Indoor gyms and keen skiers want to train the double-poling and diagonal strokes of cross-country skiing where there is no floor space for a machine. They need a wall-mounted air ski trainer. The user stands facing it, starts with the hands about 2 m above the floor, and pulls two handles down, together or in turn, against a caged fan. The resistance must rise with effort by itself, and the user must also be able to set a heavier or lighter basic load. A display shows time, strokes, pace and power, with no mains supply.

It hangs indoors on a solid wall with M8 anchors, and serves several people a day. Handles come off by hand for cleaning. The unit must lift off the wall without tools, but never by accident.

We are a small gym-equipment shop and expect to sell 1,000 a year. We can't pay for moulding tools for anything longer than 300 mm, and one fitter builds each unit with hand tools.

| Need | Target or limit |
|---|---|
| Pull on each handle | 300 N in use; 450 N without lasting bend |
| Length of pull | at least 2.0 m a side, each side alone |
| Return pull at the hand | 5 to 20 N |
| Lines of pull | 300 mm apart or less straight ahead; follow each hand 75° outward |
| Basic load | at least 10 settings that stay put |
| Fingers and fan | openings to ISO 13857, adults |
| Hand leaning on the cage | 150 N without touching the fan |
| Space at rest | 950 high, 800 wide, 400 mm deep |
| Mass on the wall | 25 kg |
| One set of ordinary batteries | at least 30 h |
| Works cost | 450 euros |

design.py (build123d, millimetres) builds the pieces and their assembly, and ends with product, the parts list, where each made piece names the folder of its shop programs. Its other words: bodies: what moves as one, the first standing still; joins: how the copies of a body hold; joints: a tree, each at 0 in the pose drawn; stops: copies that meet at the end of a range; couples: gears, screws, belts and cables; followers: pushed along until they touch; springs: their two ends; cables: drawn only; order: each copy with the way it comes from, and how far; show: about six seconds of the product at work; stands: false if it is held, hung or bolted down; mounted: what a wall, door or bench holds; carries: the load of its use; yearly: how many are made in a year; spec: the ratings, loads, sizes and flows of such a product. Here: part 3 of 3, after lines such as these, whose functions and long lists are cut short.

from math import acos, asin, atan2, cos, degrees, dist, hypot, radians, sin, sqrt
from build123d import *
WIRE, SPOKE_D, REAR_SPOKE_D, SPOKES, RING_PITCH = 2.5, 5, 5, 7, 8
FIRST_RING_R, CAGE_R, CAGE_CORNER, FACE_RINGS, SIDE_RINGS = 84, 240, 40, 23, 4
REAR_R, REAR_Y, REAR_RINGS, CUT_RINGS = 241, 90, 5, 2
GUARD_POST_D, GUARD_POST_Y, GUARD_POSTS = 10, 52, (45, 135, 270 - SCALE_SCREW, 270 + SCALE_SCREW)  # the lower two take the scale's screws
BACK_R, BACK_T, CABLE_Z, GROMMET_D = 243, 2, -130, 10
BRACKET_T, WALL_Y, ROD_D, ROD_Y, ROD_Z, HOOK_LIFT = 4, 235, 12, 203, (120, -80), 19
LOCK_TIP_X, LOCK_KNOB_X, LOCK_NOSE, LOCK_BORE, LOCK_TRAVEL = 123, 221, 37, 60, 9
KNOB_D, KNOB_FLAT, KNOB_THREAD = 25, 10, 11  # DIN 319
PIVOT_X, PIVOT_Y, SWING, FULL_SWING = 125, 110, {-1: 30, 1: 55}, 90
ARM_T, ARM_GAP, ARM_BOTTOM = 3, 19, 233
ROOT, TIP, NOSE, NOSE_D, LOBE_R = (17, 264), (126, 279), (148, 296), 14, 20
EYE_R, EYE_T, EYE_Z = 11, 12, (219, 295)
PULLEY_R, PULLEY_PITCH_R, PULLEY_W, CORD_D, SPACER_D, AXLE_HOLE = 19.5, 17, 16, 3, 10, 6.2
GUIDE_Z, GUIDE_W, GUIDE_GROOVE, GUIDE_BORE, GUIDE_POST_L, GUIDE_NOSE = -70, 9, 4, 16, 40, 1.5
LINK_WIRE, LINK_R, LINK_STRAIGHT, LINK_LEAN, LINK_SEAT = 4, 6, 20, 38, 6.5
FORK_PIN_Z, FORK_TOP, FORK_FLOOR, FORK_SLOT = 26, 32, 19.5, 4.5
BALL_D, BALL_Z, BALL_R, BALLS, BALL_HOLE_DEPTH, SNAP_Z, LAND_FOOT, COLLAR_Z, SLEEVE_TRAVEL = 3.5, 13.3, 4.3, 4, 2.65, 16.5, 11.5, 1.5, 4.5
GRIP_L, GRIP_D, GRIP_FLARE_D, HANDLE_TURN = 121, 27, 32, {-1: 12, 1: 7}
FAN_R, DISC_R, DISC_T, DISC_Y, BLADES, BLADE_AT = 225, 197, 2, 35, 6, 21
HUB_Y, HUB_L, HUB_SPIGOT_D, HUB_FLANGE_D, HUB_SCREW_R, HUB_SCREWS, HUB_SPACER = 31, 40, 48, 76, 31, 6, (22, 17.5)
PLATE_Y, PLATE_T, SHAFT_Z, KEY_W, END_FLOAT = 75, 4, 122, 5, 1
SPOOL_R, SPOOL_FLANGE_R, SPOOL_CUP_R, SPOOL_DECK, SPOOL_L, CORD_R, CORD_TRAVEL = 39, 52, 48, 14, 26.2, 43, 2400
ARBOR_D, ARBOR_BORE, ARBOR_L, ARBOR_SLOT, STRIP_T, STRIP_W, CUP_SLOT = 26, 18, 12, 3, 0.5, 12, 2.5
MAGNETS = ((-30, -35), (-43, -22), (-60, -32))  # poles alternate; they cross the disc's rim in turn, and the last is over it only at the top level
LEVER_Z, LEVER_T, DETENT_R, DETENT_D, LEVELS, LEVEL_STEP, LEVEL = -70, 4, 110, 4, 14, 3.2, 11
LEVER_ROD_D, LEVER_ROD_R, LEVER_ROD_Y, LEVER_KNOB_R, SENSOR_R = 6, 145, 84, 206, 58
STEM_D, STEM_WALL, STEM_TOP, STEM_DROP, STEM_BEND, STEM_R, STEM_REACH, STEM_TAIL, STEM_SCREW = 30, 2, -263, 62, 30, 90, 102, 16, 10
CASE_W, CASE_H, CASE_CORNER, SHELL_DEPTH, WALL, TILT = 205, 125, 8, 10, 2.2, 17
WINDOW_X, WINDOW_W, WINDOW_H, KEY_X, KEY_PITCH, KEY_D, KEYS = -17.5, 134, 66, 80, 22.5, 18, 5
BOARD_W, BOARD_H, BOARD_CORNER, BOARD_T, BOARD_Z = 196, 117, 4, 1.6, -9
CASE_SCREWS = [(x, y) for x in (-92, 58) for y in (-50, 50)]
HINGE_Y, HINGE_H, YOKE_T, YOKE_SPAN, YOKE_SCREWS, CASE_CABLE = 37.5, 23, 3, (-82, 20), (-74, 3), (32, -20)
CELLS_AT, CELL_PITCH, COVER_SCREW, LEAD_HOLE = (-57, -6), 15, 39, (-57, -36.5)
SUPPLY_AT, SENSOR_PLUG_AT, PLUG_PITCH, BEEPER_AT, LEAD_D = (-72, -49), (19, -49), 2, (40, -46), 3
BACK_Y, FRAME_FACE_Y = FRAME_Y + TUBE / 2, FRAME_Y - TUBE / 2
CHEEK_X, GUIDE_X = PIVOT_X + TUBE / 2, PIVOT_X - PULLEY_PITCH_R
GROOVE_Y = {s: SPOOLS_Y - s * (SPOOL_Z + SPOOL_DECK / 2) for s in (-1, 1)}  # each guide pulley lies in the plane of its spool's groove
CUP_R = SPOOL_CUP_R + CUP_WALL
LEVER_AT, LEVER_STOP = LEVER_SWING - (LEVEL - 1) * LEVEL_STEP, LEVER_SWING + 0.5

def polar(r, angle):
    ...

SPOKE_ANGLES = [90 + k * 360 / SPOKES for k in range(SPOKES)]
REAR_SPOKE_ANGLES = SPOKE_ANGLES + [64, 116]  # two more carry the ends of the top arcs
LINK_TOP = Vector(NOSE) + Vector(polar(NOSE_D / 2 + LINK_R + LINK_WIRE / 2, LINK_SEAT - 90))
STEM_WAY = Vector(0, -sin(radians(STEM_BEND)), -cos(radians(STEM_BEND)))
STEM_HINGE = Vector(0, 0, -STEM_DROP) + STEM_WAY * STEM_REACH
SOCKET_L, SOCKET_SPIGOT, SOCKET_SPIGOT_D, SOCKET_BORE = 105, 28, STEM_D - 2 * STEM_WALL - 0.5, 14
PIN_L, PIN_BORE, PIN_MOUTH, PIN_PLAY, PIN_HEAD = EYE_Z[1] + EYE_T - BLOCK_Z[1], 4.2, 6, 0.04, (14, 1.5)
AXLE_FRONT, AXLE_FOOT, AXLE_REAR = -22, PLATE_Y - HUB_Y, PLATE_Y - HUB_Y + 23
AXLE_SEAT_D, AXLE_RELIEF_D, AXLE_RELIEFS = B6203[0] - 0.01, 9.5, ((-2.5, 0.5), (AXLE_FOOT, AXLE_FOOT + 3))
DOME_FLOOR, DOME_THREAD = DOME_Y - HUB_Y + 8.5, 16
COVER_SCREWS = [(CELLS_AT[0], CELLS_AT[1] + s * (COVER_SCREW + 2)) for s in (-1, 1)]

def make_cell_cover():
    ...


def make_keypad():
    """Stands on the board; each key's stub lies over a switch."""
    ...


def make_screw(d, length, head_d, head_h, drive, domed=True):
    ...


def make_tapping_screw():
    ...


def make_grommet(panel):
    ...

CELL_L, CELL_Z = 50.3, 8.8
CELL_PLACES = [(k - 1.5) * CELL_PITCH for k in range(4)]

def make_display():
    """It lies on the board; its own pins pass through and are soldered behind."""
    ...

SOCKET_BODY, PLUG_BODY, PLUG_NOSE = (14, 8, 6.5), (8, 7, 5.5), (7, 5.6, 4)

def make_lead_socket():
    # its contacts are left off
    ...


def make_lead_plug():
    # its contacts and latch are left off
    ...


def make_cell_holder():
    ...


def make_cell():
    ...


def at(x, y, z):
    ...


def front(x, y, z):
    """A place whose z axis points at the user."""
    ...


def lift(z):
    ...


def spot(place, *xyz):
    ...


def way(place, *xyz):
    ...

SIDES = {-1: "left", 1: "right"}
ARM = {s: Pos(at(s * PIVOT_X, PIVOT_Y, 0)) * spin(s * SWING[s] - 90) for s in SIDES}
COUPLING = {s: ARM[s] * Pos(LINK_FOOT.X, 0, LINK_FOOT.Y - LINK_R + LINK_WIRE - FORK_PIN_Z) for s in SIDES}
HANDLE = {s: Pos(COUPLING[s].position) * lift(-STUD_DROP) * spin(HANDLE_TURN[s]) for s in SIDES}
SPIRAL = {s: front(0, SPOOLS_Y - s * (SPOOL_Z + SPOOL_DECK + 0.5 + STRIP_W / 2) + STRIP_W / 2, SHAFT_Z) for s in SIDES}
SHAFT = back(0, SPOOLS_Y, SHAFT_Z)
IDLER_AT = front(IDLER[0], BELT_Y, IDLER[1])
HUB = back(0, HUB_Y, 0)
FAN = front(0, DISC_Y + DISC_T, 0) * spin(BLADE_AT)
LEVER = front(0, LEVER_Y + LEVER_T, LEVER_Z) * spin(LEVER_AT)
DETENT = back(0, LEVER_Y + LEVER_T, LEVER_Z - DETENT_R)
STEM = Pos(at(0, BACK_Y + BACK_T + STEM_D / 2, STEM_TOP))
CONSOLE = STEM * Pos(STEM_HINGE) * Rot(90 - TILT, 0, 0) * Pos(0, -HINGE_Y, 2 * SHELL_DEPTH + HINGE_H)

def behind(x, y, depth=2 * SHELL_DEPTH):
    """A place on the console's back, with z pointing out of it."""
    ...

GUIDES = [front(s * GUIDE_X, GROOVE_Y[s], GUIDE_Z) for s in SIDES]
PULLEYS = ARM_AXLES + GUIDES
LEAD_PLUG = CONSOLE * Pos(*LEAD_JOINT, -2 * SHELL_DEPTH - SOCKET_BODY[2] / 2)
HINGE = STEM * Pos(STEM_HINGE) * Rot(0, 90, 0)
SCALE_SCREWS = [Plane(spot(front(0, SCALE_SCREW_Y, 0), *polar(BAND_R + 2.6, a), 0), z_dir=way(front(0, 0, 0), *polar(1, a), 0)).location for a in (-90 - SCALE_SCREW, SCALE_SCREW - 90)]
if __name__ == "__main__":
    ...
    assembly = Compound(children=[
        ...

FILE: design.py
        CONSOLE * Pos(WINDOW_X, 0, BOARD_Z) * make_display(),  # Display-1
        CONSOLE * Pos(KEY_X, 0, BOARD_Z) * make_keypad(),  # Keypad-1
        *[behind(x, y, BOARD_T - BOARD_Z + 1.4) * make_tapping_screw() for x, y in CASE_SCREWS],  # Case screw
        behind(*CASE_CABLE) * lift(-WALL) * make_grommet(WALL),  # Case grommet-1
        LEAD_PLUG * make_lead_socket(),  # Lead socket-1
        LEAD_PLUG * make_lead_plug(),  # Lead plug-1
        behind(*CELLS_AT) * make_cell_holder(),  # Cell holder-1
        *[behind(*CELLS_AT) * Pos(x, 0, CELL_Z) * Rot(90 + 180 * k, 0, 0) * lift(-CELL_L / 2) * make_cell() for k, x in enumerate(CELL_PLACES)],  # Cell
        behind(*CELLS_AT) * make_cell_cover(),  # Cell cover-1
        *[behind(x, y) * lift(2.2) * make_screw(3, 6, 5.6, 2.4, 1.8) for x, y in COVER_SCREWS],  # Cover screw
    ])


# ---------------------------------------------------------------- product
def copies(name, *numbers):
    return [f"{name}-{k}" for k in numbers]


def every(name, count):
    return copies(name, *range(1, count + 1))


def made(material, finish, *names, **more):
    return {name: {"folder": name.lower().replace(" ", "_"), "material": material, "finish": finish, **more} for name in names}


def bought(what, *names, **more):
    return {name: {"bought": what, **more} for name in names}


def thread(d, pitch, start, end, male=True):
    return {"male": male, "d": d, "pitch": pitch, "from": [0, 0, start], "to": [0, 0, end]}

def put(names, come_from=None, travel=40, **more):
    return {"put": [names] if isinstance(names, str) else names, **({"from": come_from, "travel": travel} if come_from else {}), **more}


def group(name, *steps):
    return {"group": name, "steps": list(steps)}


def hinge(name, on, place, **more):
    return {"name": name, "type": "hinge", "on": on, "moves": name, "at": place.position, "axis": way(place, 0, 0, 1), **more}


def inward_at(angle):
    return way(front(0, 0, 0), *polar(-1, angle), 0)


def cord_tangents(s):
    """The straight run from a spool down to its guide pulley: both cords leave on the spools' right, and pass under their guides."""
    span, rise = hypot(GUIDE_X, GUIDE_Z - SHAFT_Z), degrees(atan2(GUIDE_Z - SHAFT_Z, s * GUIDE_X))
    normal = rise + degrees(acos((CORD_R + s * PULLEY_PITCH_R) / span))
    (x, z), (u, v) = polar(CORD_R, normal), polar(-s * PULLEY_PITCH_R, normal)
    return at(x, GROOVE_Y[s], SHAFT_Z + z), at(s * GUIDE_X + u, GROOVE_Y[s], GUIDE_Z + v)


def cord(s):
    """It falls from the tip pulley to its link, which it draws up aslant against the nose post."""
    spool, guide = cord_tangents(s)
    run, arm, knot = (guide - spool).normalized(), f"{SIDES[s]} arm", LINK_TOP + Vector(polar(LINK_R + LINK_WIRE / 2, LINK_LEAN + 90))

    def round_about(centre, angle):
        (u, z), (du, dz) = polar(PULLEY_PITCH_R, angle), polar(1, angle - 90)
        return [arm, spot(ARM[s], centre[0] + u, 0, centre[1] + z), way(ARM[s], du, 0, dz)]

    over_pulleys = [round_about(centre, angle) for centre, angle in ((ROOT, 180), (ROOT, 98), (TIP, 98), (TIP, 45))]
    under_guide = [["frame", guide, run], ["frame", at(s * GUIDE_X, GROOVE_Y[s], GUIDE_Z - PULLEY_PITCH_R), X * s], ["frame", at(s * PIVOT_X, GROOVE_Y[s], GUIDE_Z), Z]]
    return {"d": CORD_D, "finish": "dark grey plastic", "through": [
        ["frame", spool, run], *under_guide, ["frame", at(s * PIVOT_X, PIVOT_Y, EYE_Z[0]), Z], *over_pulleys,
        [f"{SIDES[s]} link", spot(ARM[s], knot.X, 0, knot.Y), way(ARM[s], 1, 0, -1)]]}


X, Y, Z = Vector(1, 0, 0), Vector(0, 1, 0), Vector(0, 0, 1)
STEEL, STAINLESS, ALUMINIUM, BLACK, YELLOW = "mild steel S235", "stainless steel 304", "aluminium 6061-T6", "black paint", "#f7d000 paint"
FACE_RING_NAMES = [f"Face ring {k + 1}" for k in range(FACE_RINGS)]
FRONT_RINGS = [f"{name}-1" for name in FACE_RING_NAMES] + every("Side ring", SIDE_RINGS)
REAR_SPOKES = every("Rear spoke", len(REAR_SPOKE_ANGLES))
SPOOL_TURN = round(degrees(CORD_TRAVEL / CORD_R))
DRAWN, IN_HAND = 50, 1500  # degrees of a spool: its link just off the stop, and its handle out at arm's length
TILT_GAP, TILT_AT = HINGE_H - YOKE_T, STEM_BEND - TILT
TILT_RANGE = [round(degrees(asin(STEM_D / 2 / hypot(TILT_GAP, YOKE_SPAN[1])) - atan2(TILT_GAP, YOKE_SPAN[1])) - TILT_AT, 1),
              round(degrees(asin(TILT_GAP / hypot(STEM_D / 2, STEM_TAIL)) - atan2(STEM_D / 2, STEM_TAIL)) - TILT_AT, 1)]
LEVER_RANGE = [round(s * LEVER_STOP - LEVER_AT, 1) for s in (-1, 1)]
OUT = way(CONSOLE, 0, 0, 1)

pieces = {
    **made(STEEL, BLACK, "Upright", "Cross tube", "Back plate", "Cheek", "Hanger rod", "Lock barrel", "Plate post", "Guide post", "Pivot eye", "Console socket", "Wall bracket",
           "Rear spoke", "Rear ring", "Cut ring", "Top arc", "Guard hub", "Guard post", "Drive plate", "Guide guard", "Console tube", "Console yoke"),
    **made(STEEL, "#26282b paint", "Inner arm plate", "Outer arm plate", "Arm block"),
    **made(STEEL, YELLOW, "Fan disc", "Blade"),
    **made(STEEL, "zinc steel", "Brake lever", "Lever hub", "Lever stay"),
    **made("structural steel S355", "zinc steel", "Lever rod"),
    **made("structural steel S355", BLACK, "Spoke", *FACE_RING_NAMES, "Side ring"),  # cold-drawn wire
    **made("free-cutting steel 11SMnPb30", "zinc steel", "Lock pin", "Hub spacer", "Idler spacer"),
    **made("free-cutting steel 11SMnPb30", "blackened steel", "Nose post", "Pulley spacer"),
    **made("steel C45", "blackened steel", "Drive shaft"),
    **made("steel C45", "blackened steel", "Fan axle", threads=[thread(12, 1.75, AXLE_FRONT, AXLE_RELIEFS[0][0]), thread(12, 1.75, AXLE_RELIEFS[1][1], AXLE_REAR)]),
    **made(ALUMINIUM, "aluminium", "Fan hub", "Bearing housing", "Rear housing", "Large pulley", "Guide pulley", "Grip core"),
    **made(ALUMINIUM, "black anodised aluminium", "Spool guard"),
    **made(ALUMINIUM, "chrome", "Dome", threads=[thread(12, 1.75, DOME_FLOOR, DOME_FLOOR + DOME_THREAD, male=False)]),
    **made("aluminium 5052-H32", "aluminium", "Brake disc"),
    **made("aluminium 6063-T6", "#e4e6e8 paint", "Rim band"),
    **made("stainless steel 303", "stainless steel", "Pivot pin"),
    **made("case-hardening steel 16MnCr5", "nickel", "Coupling body", "Coupling sleeve"),
    **made(STAINLESS, "stainless steel", "Link", "Stirrup"),
    **made("stainless spring steel 301", "stainless steel", "Sleeve spring"),
    **made("case-hardening steel 16MnCr5", "blackened steel", "Ball stud"),
    **made("spring steel", "steel", "Lock spring"),
    **made("PA6-GF30", "black plastic", "Spool"),
    **made("acetal (POM)", "black plastic", "Cord pulley"),
    **made("ABS", "black plastic", "Centre ring", "Scale", "Front shell", "Back shell", "Cell cover"),
    **made("PC", "clear", "Pane"),
    **made("TPE", "black rubber", "Grip"),
    **made("silicone", "#3a3a3c plastic", "Keypad"),
    **made("FR4", "green plastic", "Board"),
    **bought("BEARING 6203", "Fan bearing inner", "Fan bearing outer"),
    **bought("BEARING 6200", "Idler bearing inner", "Idler bearing outer"),
    **bought("BEARING 6002", "Shaft bearing inner", "Shaft bearing outer"),
    **bought("BEARING 698", "Pulley bearing inner", "Pulley bearing outer"),
    **bought("BEARING 626", "Guide bearing inner", "Guide bearing outer"),
    **bought("one-way sprag bearing CSK17PP 17 x 40 x 12, 30 N m", "Clutch inner", "Clutch outer", material="bearing steel 100Cr6", finish="steel"),
    **bought("ball plunger M10 x 23, 2 mm stroke, 24 to 45 N", "Plunger", material="steel", finish="blackened steel", threads=[thread(10, 1.5, 0, 23)]),
    **bought("ball plunger M10 x 23, 2 mm stroke, 24 to 45 N", "Plunger ball", material="steel", finish="steel"),
    **bought("spiral power spring 0.5 x 12 x 7000, pre-coiled, 0.76 N m", "Spiral spring", material="spring steel", finish="steel", flexible=True),
    **bought("braided polyethylene cord 3 mm x 3.3 m", "Wound cord", material="fabric", finish="dark grey plastic"),
    **bought("ribbed belt 6 PJ 559", "Belt", material="rubber", finish="black rubber"),
    **bought("flanged plain bush 10 x 12 x 10", "Bush", material="acetal (POM)", finish="dark grey plastic"),
    **bought("ball knob DIN 319, 25 mm, M6", "Knob", material="bakelite", finish="black plastic", threads=[thread(6, 1, 0, KNOB_THREAD, male=False)]),
    **bought("shoulder screw ISO 7379, 10 x 25, M8", "Lever bolt", material="steel", finish="blackened steel", threads=[thread(8, 1.25, -25, -38)]),
    **bought("parallel key DIN 6885 A, 5 x 5 x 25", "Clutch key", material="steel C45", finish="steel"),
    **bought("parallel key DIN 6885 B, 5 x 5 x 16", "Pulley key", material="steel C45", finish="steel"),
    **bought("spring pin ISO 8752, 4 x 12", "Fork pin", material="spring steel", finish="steel"),
    **bought("circlip DIN 471, 17 x 1", "Circlip", material="spring steel", finish="blackened steel", flexible=True),
    **bought("nylon saddle washer M6 for 30 mm tube", "Saddle washer", material="PA6", finish="black plastic"),
    **bought("self-adhesive cable clip, 3 mm", "Cable clip", material="PA6", finish="black plastic"),
    **bought("ribbed cable bush for 30 x 2 tube", "Tube plug", material="LDPE", finish="black plastic"),
    **bought("shim ring DIN 988, 15 x 21 x 1", "Shim", material="steel", finish="steel"),
    **bought("large washer DIN 9021, M6", "Shaft washer", "Stay washer", material="steel", finish="zinc steel"),
    **bought("thick washer DIN 7349, M4", "Rear housing washer", material="steel", finish="zinc steel"),
    **bought("round wire snap ring DIN 7993, 12 mm", "Snap ring", material="stainless spring steel 301", finish="stainless steel", flexible=True),
    **bought("reed sensor M8 x 25 with two-core lead, 10 W", "Reed sensor", material="PA6", finish="black plastic", threads=[thread(8, 1.25, 0, 25)]),
    **bought("in-line socket JST SM, 2-way, on an adhesive pad, with its lead and PH plug", "Lead socket", material="PA6", finish="black plastic"),
    **bought("in-line plug JST SM, 2-way", "Lead plug", material="PA6", finish="black plastic"),
    **bought("slit rubber strain-relief grommet, 3 mm cable, 10 mm hole", "Plate grommet", "Case grommet", material="rubber", finish="black rubber"),
    **bought("segment LCD module 142 x 74 with backlight and six solder pins, I2C, 3.3 V 0.1 W", "Display", material="glass", finish="#93ab98 plastic", grams=90),
    **bought("cell holder 4 x AA with leads", "Cell holder", material="ABS", finish="black plastic"),
    **bought("CELL AA", "Cell"), **bought("MAGNET 15x10", "Brake magnet"), **bought("MAGNET 8x3", "Sensor magnet"), **bought("BALL 3.5", "Lock ball"),
    **bought("INSERT M5x6", "Yoke insert"), **bought("INSERT M3x4", "Cover insert"), **bought("ISO7045 M3x6", "Cover screw"),
    **bought("ISO7089 M8", "Wall washer"), **bought("ISO7089 M12", "Axle washer"), **bought("ISO4017 M8x50", "Wall bolt"),
    **bought("ISO7089 M4", "Housing washer"), **bought("ISO7380 M4x10", "Front housing screw"), **bought("ISO7380 M4x8", "Rear housing screw"),
    **bought("ISO4035 M8", "Jam nut"), **bought("ISO4035 M10", "Plunger nut"), **bought("ISO4035 M12", "Hub nut"),
    **bought("ISO7040 M12", "Axle nut"), **bought("ISO7040 M6", "Arm nut", "Hinge nut"), **bought("ISO4762 M6x16", "Guide screw"),
    **bought("ISO7380 M4x16", "Scale screw", finish="blackened steel"), **bought("ISO7380 M5x8", "Yoke screw"), **bought("ISO7380 M5x12", "Guard screw"),
    **bought("ISO7380 M5x8", "Tube screw", "Pivot screw", finish="zinc steel"), **bought("ISO7380 M6x35", "Arm screw", finish="zinc steel"), **bought("ISO7380 M6x12", "Nose screw", finish="zinc steel"),
    **bought("ISO7380 M5x12", "Hub screw", finish="blackened steel"), **bought("ISO7380 M6x12", "Plate screw", "Shaft screw", "Stay screw"),
    **bought("ISO7380 M5x16", "Grip screw", finish="stainless steel"), **bought("ISO4026 M4x5", "Stud screw", finish="blackened steel"), **bought("NYLON M10", "Stay slider"),
    **bought("ISO4762 M10x40", "Idler screw"), **bought("ISO7089 M10", "Idler washer"), **bought("ISO7040 M10", "Idler nut"),
    **bought("ISO7380 M6x50", "Hinge bolt"), **bought("TAPPING 2.9x9.5", "Ring screw", "Case screw"),
}

bodies = {
    "frame": ["Back plate-1"],
    "fan": ["Fan hub-1", "Brake disc-1", "Fan disc-1", *every("Blade", BLADES), *every("Hub screw", HUB_SCREWS), *every("Fan bearing outer", 2)],
    "shaft": ["Drive shaft-1", "Clutch key-1", "Pulley key-1", "Shim-1", "Large pulley-1", "Sensor magnet-1",
              *[f"{name}-{k}" for name in ("Shaft bearing inner", "Clutch inner", "Circlip", "Shaft washer", "Shaft screw") for k in (1, 2)]],
    "brake": ["Brake lever-1", "Lever hub-1", "Lever rod-1", "Knob-2", "Lever stay-1", "Stay slider-1", "Stay washer-1", "Stay screw-1", *every("Brake magnet", len(MAGNETS))],
    "idler": every("Idler bearing outer", 2),
    "detent": ["Plunger ball-1"],
    "lock": ["Lock pin-1", "Knob-1"],
    "console": ["Console yoke-1", "Hinge bolt-1", "Hinge nut-1", "Front shell-1", "Back shell-1", "Board-1", "Display-1", "Keypad-1", "Case grommet-1", "Cell holder-1", "Cell cover-1",
                "Pane-1", "Lead socket-1", "Lead plug-1", *every("Yoke insert", 2), *every("Cover insert", 2), *every("Yoke screw", 2), *every("Case screw", 4), *every("Cell", 4), *every("Cover screw", 2)],
    **{f"pulley {k}": [f"Cord pulley-{k}", f"Pulley bearing outer-{k}"] for k in range(1, 5)},
    **{f"pulley {k + 4}": [f"Guide pulley-{k}", f"Guide bearing outer-{k}"] for k in (1, 2)},
}

# Crossing wires are resistance welded; all other seams are MIG welds.
# Screws in tapped metal go in with medium thread locker, which has no join of its own
joins = [
    *[[tube, other, "weld"] for tube in every("Cross tube", 3) for other in every("Upright", 2)],
    *[[f"Plate post-{k + 1}", f"Cross tube-{k // 2 + 1}", "weld"] for k in range(6)],
    *[[f"{name}-{k}", f"Upright-{k}", "weld"] for name in ("Guide post", "Guide guard") for k in (1, 2)],
    ["Spool guard-1", "Rear housing-1", "press"],
    *[[f"Pivot eye-{k + 1}", f"Upright-{k // 2 + 1}", "weld"] for k in range(4)],
    *[[other, "Back plate-1", "weld"] for other in (*every("Upright", 2), *every("Cross tube", 3), *every("Cheek", 2), *every("Guide post", 2), "Console socket-1", *REAR_SPOKES)],
    *[[rod, cheek, "weld"] for rod in every("Hanger rod", 2) for cheek in every("Cheek", 2)],
    ["Lock barrel-1", "Cheek-2", "weld"],
    *[[ring, spoke, "weld"] for ring in every("Rear ring", REAR_RINGS) for spoke in REAR_SPOKES],
    *[[ring, spoke, "weld"] for ring in every("Cut ring", CUT_RINGS) for spoke in REAR_SPOKES[1:SPOKES]],
    *[[arc, spoke, "weld"] for arc in every("Top arc", CUT_RINGS) for spoke in (REAR_SPOKES[0], *REAR_SPOKES[SPOKES:])],
    *[[ring, spoke, "weld"] for ring in (*FRONT_RINGS, "Guard hub-1") for spoke in every("Spoke", SPOKES)],
    *[[ring, post, "weld"] for ring in FRONT_RINGS[-3:] for post in every("Guard post", 4)],
    *[[rod, "Wall bracket-1", "rests"] for rod in every("Hanger rod", 2)],
    *[[blade, "Fan disc-1", "weld"] for blade in every("Blade", BLADES)],
    *[[ring, "Fan hub-1", "press"] for ring in every("Fan bearing outer", 2)],
    *[[other, "Brake lever-1", "weld"] for other in ("Lever hub-1", "Lever rod-1", "Lever stay-1")],
    *[[magnet, "Brake lever-1", "glue"] for magnet in every("Brake magnet", len(MAGNETS))],
    ["Sensor magnet-1", "Large pulley-1", "glue"],
    *[[f"Cord pulley-{k}", f"Pulley bearing outer-{k}", "press"] for k in range(1, 5)],
    *[[f"Pulley spacer-{k + 1}", f"Pulley bearing inner-{k // 2 + 1}", "press"] for k in range(8)],
    *[[f"Guide pulley-{k}", f"Guide bearing outer-{k}", "press"] for k in (1, 2)],
    *[[f"Bush-{k}", f"Arm block-{k}", "press"] for k in range(1, 5)],
    ["Shaft bearing outer-1", "Bearing housing-1", "press"],
    ["Pane-1", "Front shell-1", "glue"], ["Lead socket-1", "Back shell-1", "glue"], ["Lead plug-1", "Lead socket-1", "press"],
    *[[insert, "Back shell-1", "press"] for insert in every("Yoke insert", 2) + every("Cover insert", 2)],  # melted in
    ["Cable clip-1", "Cross tube-2", "glue"], ["Tube plug-1", "Console tube-1", "press"], ["Display-1", "Board-1", "solder"], ["Cell holder-1", "Back shell-1", "glue"],
    *[[cell, "Cell holder-1", "snap"] for cell in every("Cell", 4)],
]

joints = [
    hinge("shaft", "frame", SHAFT),
    hinge("fan", "frame", HUB),
    hinge("idler", "frame", IDLER_AT),
    hinge("brake", "frame", LEVER, range=LEVER_RANGE, holds_by=["Plunger ball-1", "Brake lever-1"]),
    {"name": "detent", "type": "slide", "on": "frame", "moves": "detent", "at": DETENT.position, "axis": Y, "range": [-0.7, 1.2]},
    {"name": "lock", "type": "slide", "on": "frame", "moves": "lock", "at": at(LOCK_TIP_X, ROD_Y, 0), "axis": X, "range": [0, LOCK_TRAVEL]},
    hinge("console", "frame", HINGE, range=TILT_RANGE, holds_by=["Saddle washer-1", "Console yoke-1"]),
]
stops = [
    *[{"joint": "brake", "at": end, "between": ["Lever rod-1", "Scale-1"]} for end in LEVER_RANGE],
    {"joint": "lock", "at": 0, "between": ["Knob-1", "Lock barrel-1"]}, {"joint": "lock", "at": LOCK_TRAVEL, "between": ["Lock pin-1", "Lock barrel-1"]},
    *[{"joint": "console", "at": end, "between": ["Console yoke-1", "Console tube-1"]} for end in TILT_RANGE],
]
# The spools stand back to back, so one has its one-way bearing pressed in with the arrow up and the other with the arrow down.
# Both then lock clockwise, seen from the front: pulled, a spool drives the shaft, and it runs back freely while the fan coasts.
couples = [{"follows": "fan", "drive": "shaft", "between": ["Fan hub-1", "Large pulley-1"], "belt": "Belt-1"},
           {"follows": "idler", "drive": "shaft", "between": ["Idler bearing outer-1", "Large pulley-1"], "belt": "Belt-1", "crossed": True}]
springs = [{"copy": "Lock spring-1", "from": ["lock", at(LOCK_TIP_X + LOCK_NOSE, ROD_Y, 0)], "to": ["frame", at(CHEEK_X + LOCK_BORE, ROD_Y, 0)]}]
sub_assemblies, arm_steps, handle_steps, TAKEN, AHEAD = [], [], [], {}, {}

for n, (s, side) in enumerate(SIDES.items(), 1):
    pair, inward, outward = (2 * n - 1, 2 * n), way(ARM[s], 0, -s, 0), way(ARM[s], 1, 0, 0)
    balls, along = copies("Lock ball", *range(BALLS * (n - 1) + 1, BALLS * n + 1)), way(HANDLE[s], 1, 0, 0)
    ball_ways = [way(COUPLING[s], *polar(1, k * 360 / BALLS), 0) for k in range(BALLS)]
    taken = {f"{side} handle": s * 30, f"{side} spool": DRAWN}
    ahead = {f"{side} arm": -SWING[s], f"{side} handle": -HANDLE_TURN[s]}
    TAKEN, AHEAD = TAKEN | taken, AHEAD | ahead
    bodies |= {
        f"{side} spool": [f"Spool-{n}", f"Clutch outer-{n}", f"Wound cord-{n}"],
        f"{side} arm": [f"Inner arm plate-{n}", f"Outer arm plate-{n}", f"Nose post-{n}", *copies("Arm block", *pair), *copies("Bush", *pair), *copies("Pulley bearing inner", *pair),
                        *copies("Pulley spacer", *range(4 * n - 3, 4 * n + 1)), *copies("Arm screw", *pair), *copies("Arm nut", *pair), *copies("Nose screw", *pair)],
        f"{side} link": [f"Link-{n}"],
        f"{side} coupling": [f"Coupling body-{n}", f"Fork pin-{n}", f"Snap ring-{n}", f"Sleeve spring-{n}", *balls],
        f"{side} sleeve": [f"Coupling sleeve-{n}"],
        f"{side} handle": [f"Ball stud-{n}", f"Stirrup-{n}", f"Stud screw-{n}", *copies("Grip screw", *pair), f"Grip core-{n}", f"Grip-{n}"],
    }
    joins += [
        [f"Shaft bearing inner-{n}", "Drive shaft-1", "press"],
        [f"Spool-{n}", f"Clutch outer-{n}", "press"], [f"Clutch inner-{n}", "Drive shaft-1", "press"], [f"Circlip-{n}", "Drive shaft-1", "snap"],
        [f"Wound cord-{n}", f"Spool-{n}", "linked"],
        *[[block, f"{plate} arm plate-{n}", "weld"] for block in copies("Arm block", *pair) for plate in ("Inner", "Outer")],
        [f"Fork pin-{n}", f"Coupling body-{n}", "press"], [f"Snap ring-{n}", f"Coupling body-{n}", "snap"],
        [f"Grip-{n}", f"Grip core-{n}", "overmould"],
    ]
    joints += [
        hinge(f"{side} spool", "frame", SHAFT, range=[0, SPOOL_TURN], after=ahead),  # to the cord's knot
        hinge(f"{side} arm", "frame", ARM[s] * lift(ARM_BOTTOM), axis=Z * s, range=[-SWING[s], FULL_SWING - SWING[s]], after={f"{side} spool": IN_HAND}, holds_by="hand"),
        *[hinge(f"pulley {k}", f"{side} arm", PULLEYS[k - 1]) for k in pair], hinge(f"pulley {4 + n}", "frame", GUIDES[n - 1]),
        {"name": f"{side} cord", "type": "cord", "on": f"{side} arm", "moves": f"{side} link", "at": cord(s)["through"][-2][1], "axis": -Z, "range": [0, CORD_TRAVEL]},
        hinge(f"{side} coupling", f"{side} link", COUPLING[s] * lift(FORK_PIN_Z) * Rot(90, 0, 0), range=[-45, 45], slack=True, after={f"{side} spool": IN_HAND}),
        {"name": f"{side} sleeve", "type": "slide", "on": f"{side} coupling", "moves": f"{side} sleeve", "at": COUPLING[s].position, "axis": -Z, "range": [0, SLEEVE_TRAVEL]},
        hinge(f"{side} handle", f"{side} coupling", HANDLE[s], after={f"{side} spool": IN_HAND}),
    ]
    stops += [
        {"joint": f"{side} arm", "at": -SWING[s], "between": [f"Arm block-{pair[0]}", f"Upright-{n}"]},
        {"joint": f"{side} arm", "at": FULL_SWING - SWING[s], "between": [f"Arm block-{pair[0]}", f"Upright-{n}"]},
        {"joint": f"{side} spool", "at": 0, "between": [f"Link-{n}", f"Nose post-{n}"]},
        {"joint": f"{side} sleeve", "at": 0, "between": [f"Coupling sleeve-{n}", f"Snap ring-{n}"]},
        {"joint": f"{side} sleeve", "at": SLEEVE_TRAVEL, "between": [f"Coupling sleeve-{n}", f"Coupling body-{n}"]},
    ]
    couples += [{"follows": f"{side} cord", "drive": f"{side} spool", "ratio": CORD_TRAVEL / SPOOL_TURN, "drum": f"Spool-{n}"}]  # at the mean radius of the cord's layers
    springs += [{"copy": f"Sleeve spring-{n}", "from": [f"{side} sleeve", spot(COUPLING[s], 0, 0, LAND_FOOT)], "to": [f"{side} coupling", spot(COUPLING[s], 0, 0, COLLAR_Z)]},
                {"copy": f"Spiral spring-{n}", "from": ["frame", spot(SPIRAL[s], 10, -ARBOR_SLOT / 2, STRIP_W / 2)], "to": [f"{side} spool", spot(SPIRAL[s], CUP_R, CUP_SLOT / 2, STRIP_W / 2)]}]
    sub_assemblies += [
        group(f"{side} spool", put(f"Spool-{n}"), put([f"Clutch outer-{n}", f"Clutch inner-{n}"], Y * s), put(f"Wound cord-{n}", in_place="wound")),
        group(f"{side} arm", put(f"Outer arm plate-{n}"), put(copies("Arm block", *pair), inward), put(f"Inner arm plate-{n}", inward), put(f"Bush-{pair[0]}", -Z, 20), put(f"Bush-{pair[1]}", Z, 20)),
        group(f"{side} grip", put(f"Grip core-{n}"), put(f"Grip-{n}", along, 140)),
        group(f"{side} handle", put(f"Stirrup-{n}"), put(f"Ball stud-{n}", along=f"Stirrup-{n}"), put(f"Stud screw-{n}", way(HANDLE[s], 0, 1, 0), 10),
              put(f"@{side} grip", -Z), put(f"Grip screw-{pair[0]}", along), put(f"Grip screw-{pair[1]}", -along)),
        group(f"{side} coupling", put(f"Coupling body-{n}"), put(f"Sleeve spring-{n}", Z), *[put(ball, w, 10) for ball, w in zip(balls, ball_ways)],
              put(f"Coupling sleeve-{n}", Z), put(f"Snap ring-{n}", Z, 20), put(f"Link-{n}", Z), put(f"Fork pin-{n}", inward),
              put(f"@{side} handle", -Z, aside={f"Coupling sleeve-{n}": -Z * SLEEVE_TRAVEL, **dict(zip(balls, ball_ways))})),
    ]
    arm_steps += [
        put(f"@{side} arm", -Y, 60), put(f"Pivot pin-{pair[0]}", path=[Z * (PIN_L + 1), outward * 180]), put(f"Pivot pin-{pair[1]}", Z), put(copies("Pivot screw", *pair), -Y, 10),
        put(f"@pulley {pair[0]}", outward, 180), put(f"@pulley {pair[1]}", outward, 60), put(f"Nose post-{n}", outward),
        put([*copies("Arm screw", *pair), f"Nose screw-{pair[0]}"], inward), put([*copies("Arm nut", *pair), f"Nose screw-{pair[1]}"], -inward, 12),
    ]
    handle_steps += [put(f"@{side} coupling", outward - Y, 120)]

sub_assemblies += [
    group(f"pulley {k}", put(f"Cord pulley-{k}"), put([f"Pulley bearing outer-{k}", f"Pulley bearing inner-{k}"], way(PULLEYS[k - 1], 0, 0, -1), 20),
          *[put(f"Pulley spacer-{2 * k - j}", way(PULLEYS[k - 1], 0, 0, 1 - 2 * j), 20) for j in (0, 1)]) for k in range(1, 5)]
sub_assemblies += [group(f"pulley {k + 4}", put(f"Guide pulley-{k}"), put([f"Guide bearing outer-{k}", f"Guide bearing inner-{k}"], -Y, 20)) for k in (1, 2)]

# Each spring is hooked on its arbor in the open, still in its keeper band; its outer hook then goes into the slot in the cup's rim, which is seen from outside.
# The front housing goes on the shaft with its bearing in it, pressed by the inner ring.
# Grips are moulded round their cores: their way in is the mould's axis
# Each cord is threaded, and its spring given its preload, once the arms are on and before the fan; leads are drawn through with the console tube; neither has a step
order = [
    *sub_assemblies,
    group("rear guard", put(every("Rear ring", REAR_RINGS) + every("Cut ring", CUT_RINGS) + every("Top arc", CUT_RINGS)),
          *[put(spoke, inward_at(a)) for spoke, a in zip(REAR_SPOKES, REAR_SPOKE_ANGLES)]),
    group("front guard", put(FRONT_RINGS), *[put(f"Spoke-{k}", inward_at(a) * 0.6 + Y, 90) for k, a in enumerate(SPOKE_ANGLES, 1)], put("Guard hub-1", Y, 90),
          *[put(f"Guard post-{k}", inward_at(a)) for k, a in enumerate(GUARD_POSTS, 1)],
          put("Centre ring-1", -Y), put(every("Ring screw", 3), Y, 20)),
    group("fan", put("Fan disc-1"), *[put(f"Blade-{k + 1}", way(FAN, *polar(1, k * 360 / BLADES), 0), 70) for k in range(BLADES)]),
    group("hub", put("Fan hub-1"), put(["Fan bearing outer-1", "Fan bearing inner-1"], -Y), put("Hub spacer-1", Y), put(["Fan bearing outer-2", "Fan bearing inner-2"], Y)),
    group("lever", put("Brake lever-1"), put("Lever hub-1", Y), put("Lever rod-1", Y), put("Lever stay-1", Y), put(every("Brake magnet", len(MAGNETS)), -Y)),
    group("left housing", put("Rear housing-1"), put("Spiral spring-1", -Y)),
    group("right housing", put("Bearing housing-1"), put(["Shaft bearing outer-1", "Shaft bearing inner-1"], -Y), put("Spiral spring-2", Y)),
    group("shaft", put("Drive shaft-1"), put("Clutch key-1", X), put("@left spool", Y, 60), put("@right spool", -Y, 80), put("Circlip-1", Y), put("Circlip-2", -Y, 60),
          put("@right housing", -Y, 80), put("@left housing", Y, 60), put(["Shaft bearing outer-2", "Shaft bearing inner-2"], Y),
          put("Shaft washer-2", Y), put("Shaft screw-2", Y), put("Spool guard-1", -Y, 100)),
    group("drive plate", put("Drive plate-1"), put("Fan axle-1", -Y), put("Axle washer-2", Y), put("Axle nut-1", Y),
          put("Idler spacer-1", -Y), *[put([f"Idler bearing outer-{k}", f"Idler bearing inner-{k}"], -Y) for k in (1, 2)], put("Idler screw-1", -Y, 50), put("Idler washer-1", Y), put("Idler nut-1", Y),
          put("Reed sensor-1", Y), put("Jam nut-1", Y), put(["Plunger-1", "Plunger ball-1"], -Y), put("Plunger nut-1", -Y),
          put("@lever", -Y, 60), put("Lever bolt-1", -Y, 50), put("Jam nut-2", Y), put("Stay slider-1", Y), put("Stay washer-1", Y), put("Stay screw-1", Y)),
    group("large pulley", put("Large pulley-1"), put("Sensor magnet-1", Y)),
    group("board", put("Board-1"), put("Display-1", OUT)),
    group("back shell", put("Back shell-1"), put(every("Yoke insert", 2) + every("Cover insert", 2), -OUT), put("Case grommet-1", -OUT), put("Cell holder-1", -OUT), put("Lead socket-1", -OUT)),
    group("console", put("Front shell-1"), put("Pane-1", OUT), put("Keypad-1", -OUT), put("@board", -OUT), put("@back shell", -OUT), put(every("Case screw", 4), -OUT),
          put("Console yoke-1", -OUT), put(every("Yoke screw", 2), -OUT), put(every("Cell", 4), -OUT), put("Cell cover-1", -OUT), put(every("Cover screw", 2), -OUT)),
    group("head", put("Upright-1"), put(every("Cross tube", 3), X), put("Upright-2", X), put(every("Plate post", 6), -Y), put(every("Pivot eye", 4), -Y), put("Back plate-1", Y),
          put(every("Guide post", 2) + every("Guide guard", 2), -Y, 60), put(every("Cheek", 2), Y), put(every("Hanger rod", 2), X, 280), put("Lock barrel-1", X), put("Console socket-1", Y), put("@rear guard", -Y, 80),
          put("Lock spring-1", -X, 90), put("Lock pin-1", -X, 115), put("Knob-1", X), put("Plate grommet-1", Y), put("Cable clip-1", -Y),
          put("@pulley 5", -Y, 60), put("@pulley 6", -Y, 60), put(every("Guide screw", 2), -Y),
          put("@shaft", -Y, 90), put("@drive plate", -Y, 90), put(every("Plate screw", 6), -Y), put(every("Housing washer", 3), -Y), put(every("Front housing screw", 3), -Y),
          put(every("Rear housing washer", 3), Y), put(every("Rear housing screw", 3), Y), *arm_steps, put("Shim-1", -Y), put("Pulley key-1", X, 15),
          put("@large pulley", -Y), put("Shaft washer-1", -Y), put("Shaft screw-1", -Y), put("@hub", -Y, 80), put("Axle washer-1", -Y), put("Hub nut-1", -Y), put("Belt-1", in_place="wound"),
          put("Brake disc-1", -Y), put("@fan", -Y, 60), put(every("Hub screw", HUB_SCREWS), -Y), put("Dome-1", -Y),
          put("Rim band-1", -Y, 120), put("Scale-1", way(LEVER, 0, -1, 0), 70), put("Knob-2", way(LEVER, 0, -1, 0)), put("@front guard", -Y, 180), put(every("Guard screw", 4), Y),
          *[put(f"Scale screw-{k}", way(place, 0, 0, 1), 25) for k, place in enumerate(SCALE_SCREWS, 1)],
          put("Console tube-1", -Z), put("Tube screw-1", -X), put("Tube screw-2", X), put("Tube plug-1", STEM_WAY), put("Saddle washer-1", -X), put("Saddle washer-2", X), put("@console", OUT, 60),
          put("Hinge bolt-1", X, 60), put("Hinge nut-1", -X), put("Lead plug-1", -X, 8), *handle_steps),
    group("wall", put("Wall bracket-1"), put(every("Wall washer", 4), -Y), put(every("Wall bolt", 4), -Y, 60)),
    # the bracket is bolted to anchors in the wall first and the head hung on it, by the same moves seen from the head
    put("@head"), put("@wall", path=[-Z * HOOK_LIFT, Y * 80], aside={"Lock pin-1": X * LOCK_TRAVEL, "Knob-1": X * LOCK_TRAVEL}),
]

sensor_lead = {"d": LEAD_D, "finish": "black rubber", "through": [
    ["frame", at(0, PLATE_Y + 22, SHAFT_Z - SENSOR_R), Y], ["frame", at(0, PLATE_Y + 30, 35), -Z], ["frame", at(0, FRAME_FACE_Y - 3, -10), -Z],
    ["frame", at(0, FRAME_FACE_Y - 3, CABLE_Z + 30), -Z],
    ["frame", at(0, BACK_Y - 3, CABLE_Z), Y], ["frame", at(0, BACK_Y + 5, CABLE_Z), Y], ["frame", spot(STEM, 0, 0, SOCKET_L), -Z], ["frame", spot(STEM, 0, 0, -SOCKET_SPIGOT - 8), -Z],
    ["frame", spot(STEM, *(STEM_HINGE - STEM_WAY * 70)), STEM_WAY], ["frame", spot(STEM, *(STEM_HINGE + Vector(0, 7, -4))), STEM_WAY],
    ["frame", spot(STEM, *(STEM_HINGE + STEM_WAY * (STEM_TAIL + 3) + Vector(0, 5, -3))), STEM_WAY],
    ["console", spot(LEAD_PLUG, -22, 0, -18), X], ["console", spot(LEAD_PLUG, -PLUG_BODY[0], 0, 0), X]]}
console_lead = {"d": LEAD_D, "finish": "black rubber", "through": [
    ["console", spot(LEAD_PLUG, SOCKET_BODY[0], 0, 0), X], ["console", spot(behind(CASE_CABLE[0] + 20, CASE_CABLE[1]), 0, 0, 12), -X],
    ["console", spot(behind(*CASE_CABLE), 0, 0, 5), OUT], ["console", spot(behind(*CASE_CABLE), 0, 0, -WALL - 1), OUT],
    ["console", spot(CONSOLE, CASE_CABLE[0], CASE_CABLE[1] - 10, BOARD_Z - 5), way(CONSOLE, 0, -1, 0)], ["console", spot(CONSOLE, *SENSOR_PLUG_AT, BOARD_Z - BOARD_T), OUT]]}
cell_leads = [{"d": 1.2, "finish": colour, "through": [
    ["console", spot(behind(CELLS_AT[0] + s * 20, CELLS_AT[1] - 28.5), 0, 0, 7), way(CONSOLE, 0, -1, 0)], ["console", spot(behind(LEAD_HOLE[0] + s * 8, LEAD_HOLE[1]), 0, 0, 6), way(CONSOLE, -s, 0, 0)],
    ["console", spot(behind(LEAD_HOLE[0] + s * 0.8, LEAD_HOLE[1]), 0, 0, 1), OUT], ["console", spot(behind(LEAD_HOLE[0] + s * 0.8, LEAD_HOLE[1]), 0, 0, -WALL - 1), OUT],
    ["console", spot(CONSOLE, SUPPLY_AT[0] + s * PLUG_PITCH / 2, SUPPLY_AT[1], BOARD_Z - BOARD_T), OUT]]} for s, colour in ((-1, "red plastic"), (1, "black plastic"))]

STROKE, COAST = 750, 650
product = {
    "name": "Wall-mounted air ski trainer", "yearly": 1000,
    "pieces": pieces, "bodies": bodies, "joins": joins, "joints": joints, "stops": stops, "couples": couples, "springs": springs, "order": order,
    "followers": [{"joint": "detent", "between": ["Plunger ball-1", "Brake lever-1"], "toward": -1}],
    "cables": [*[cord(s) for s in SIDES], sensor_lead, console_lead, *cell_leads],
    "show": [
        {"move": {name: angle for name, angle in TAKEN.items() if "handle" in name} | {"brake": 8 * LEVEL_STEP}, "seconds": 0.5},
        {"move": TAKEN, "seconds": 0.2},
        {"move": AHEAD, "seconds": 0.6},
        {"move": {"left spool": DRAWN + STROKE, "right spool": DRAWN + STROKE, "shaft": STROKE}, "seconds": 1.2, "steady": True},
        {"move": {"left spool": DRAWN, "right spool": DRAWN, "shaft": STROKE + COAST}, "seconds": 1.2, "steady": True},
        {"move": {"left spool": DRAWN + STROKE, "shaft": 2 * STROKE + COAST}, "seconds": 1.2, "steady": True},
        {"move": {"left spool": DRAWN, "right spool": DRAWN + STROKE, "shaft": 3 * STROKE + COAST}, "seconds": 1.2, "steady": True},
    ],
    "carries": [{"on": [grip], "newtons": 300} for grip in every("Grip", 2)],
    "stands": False, "mounted": ["Wall bracket-1", *every("Wall bolt", 4)],
    "spec": {"size": [None, None, 800], "grams": 22700, "volts": 6},
}
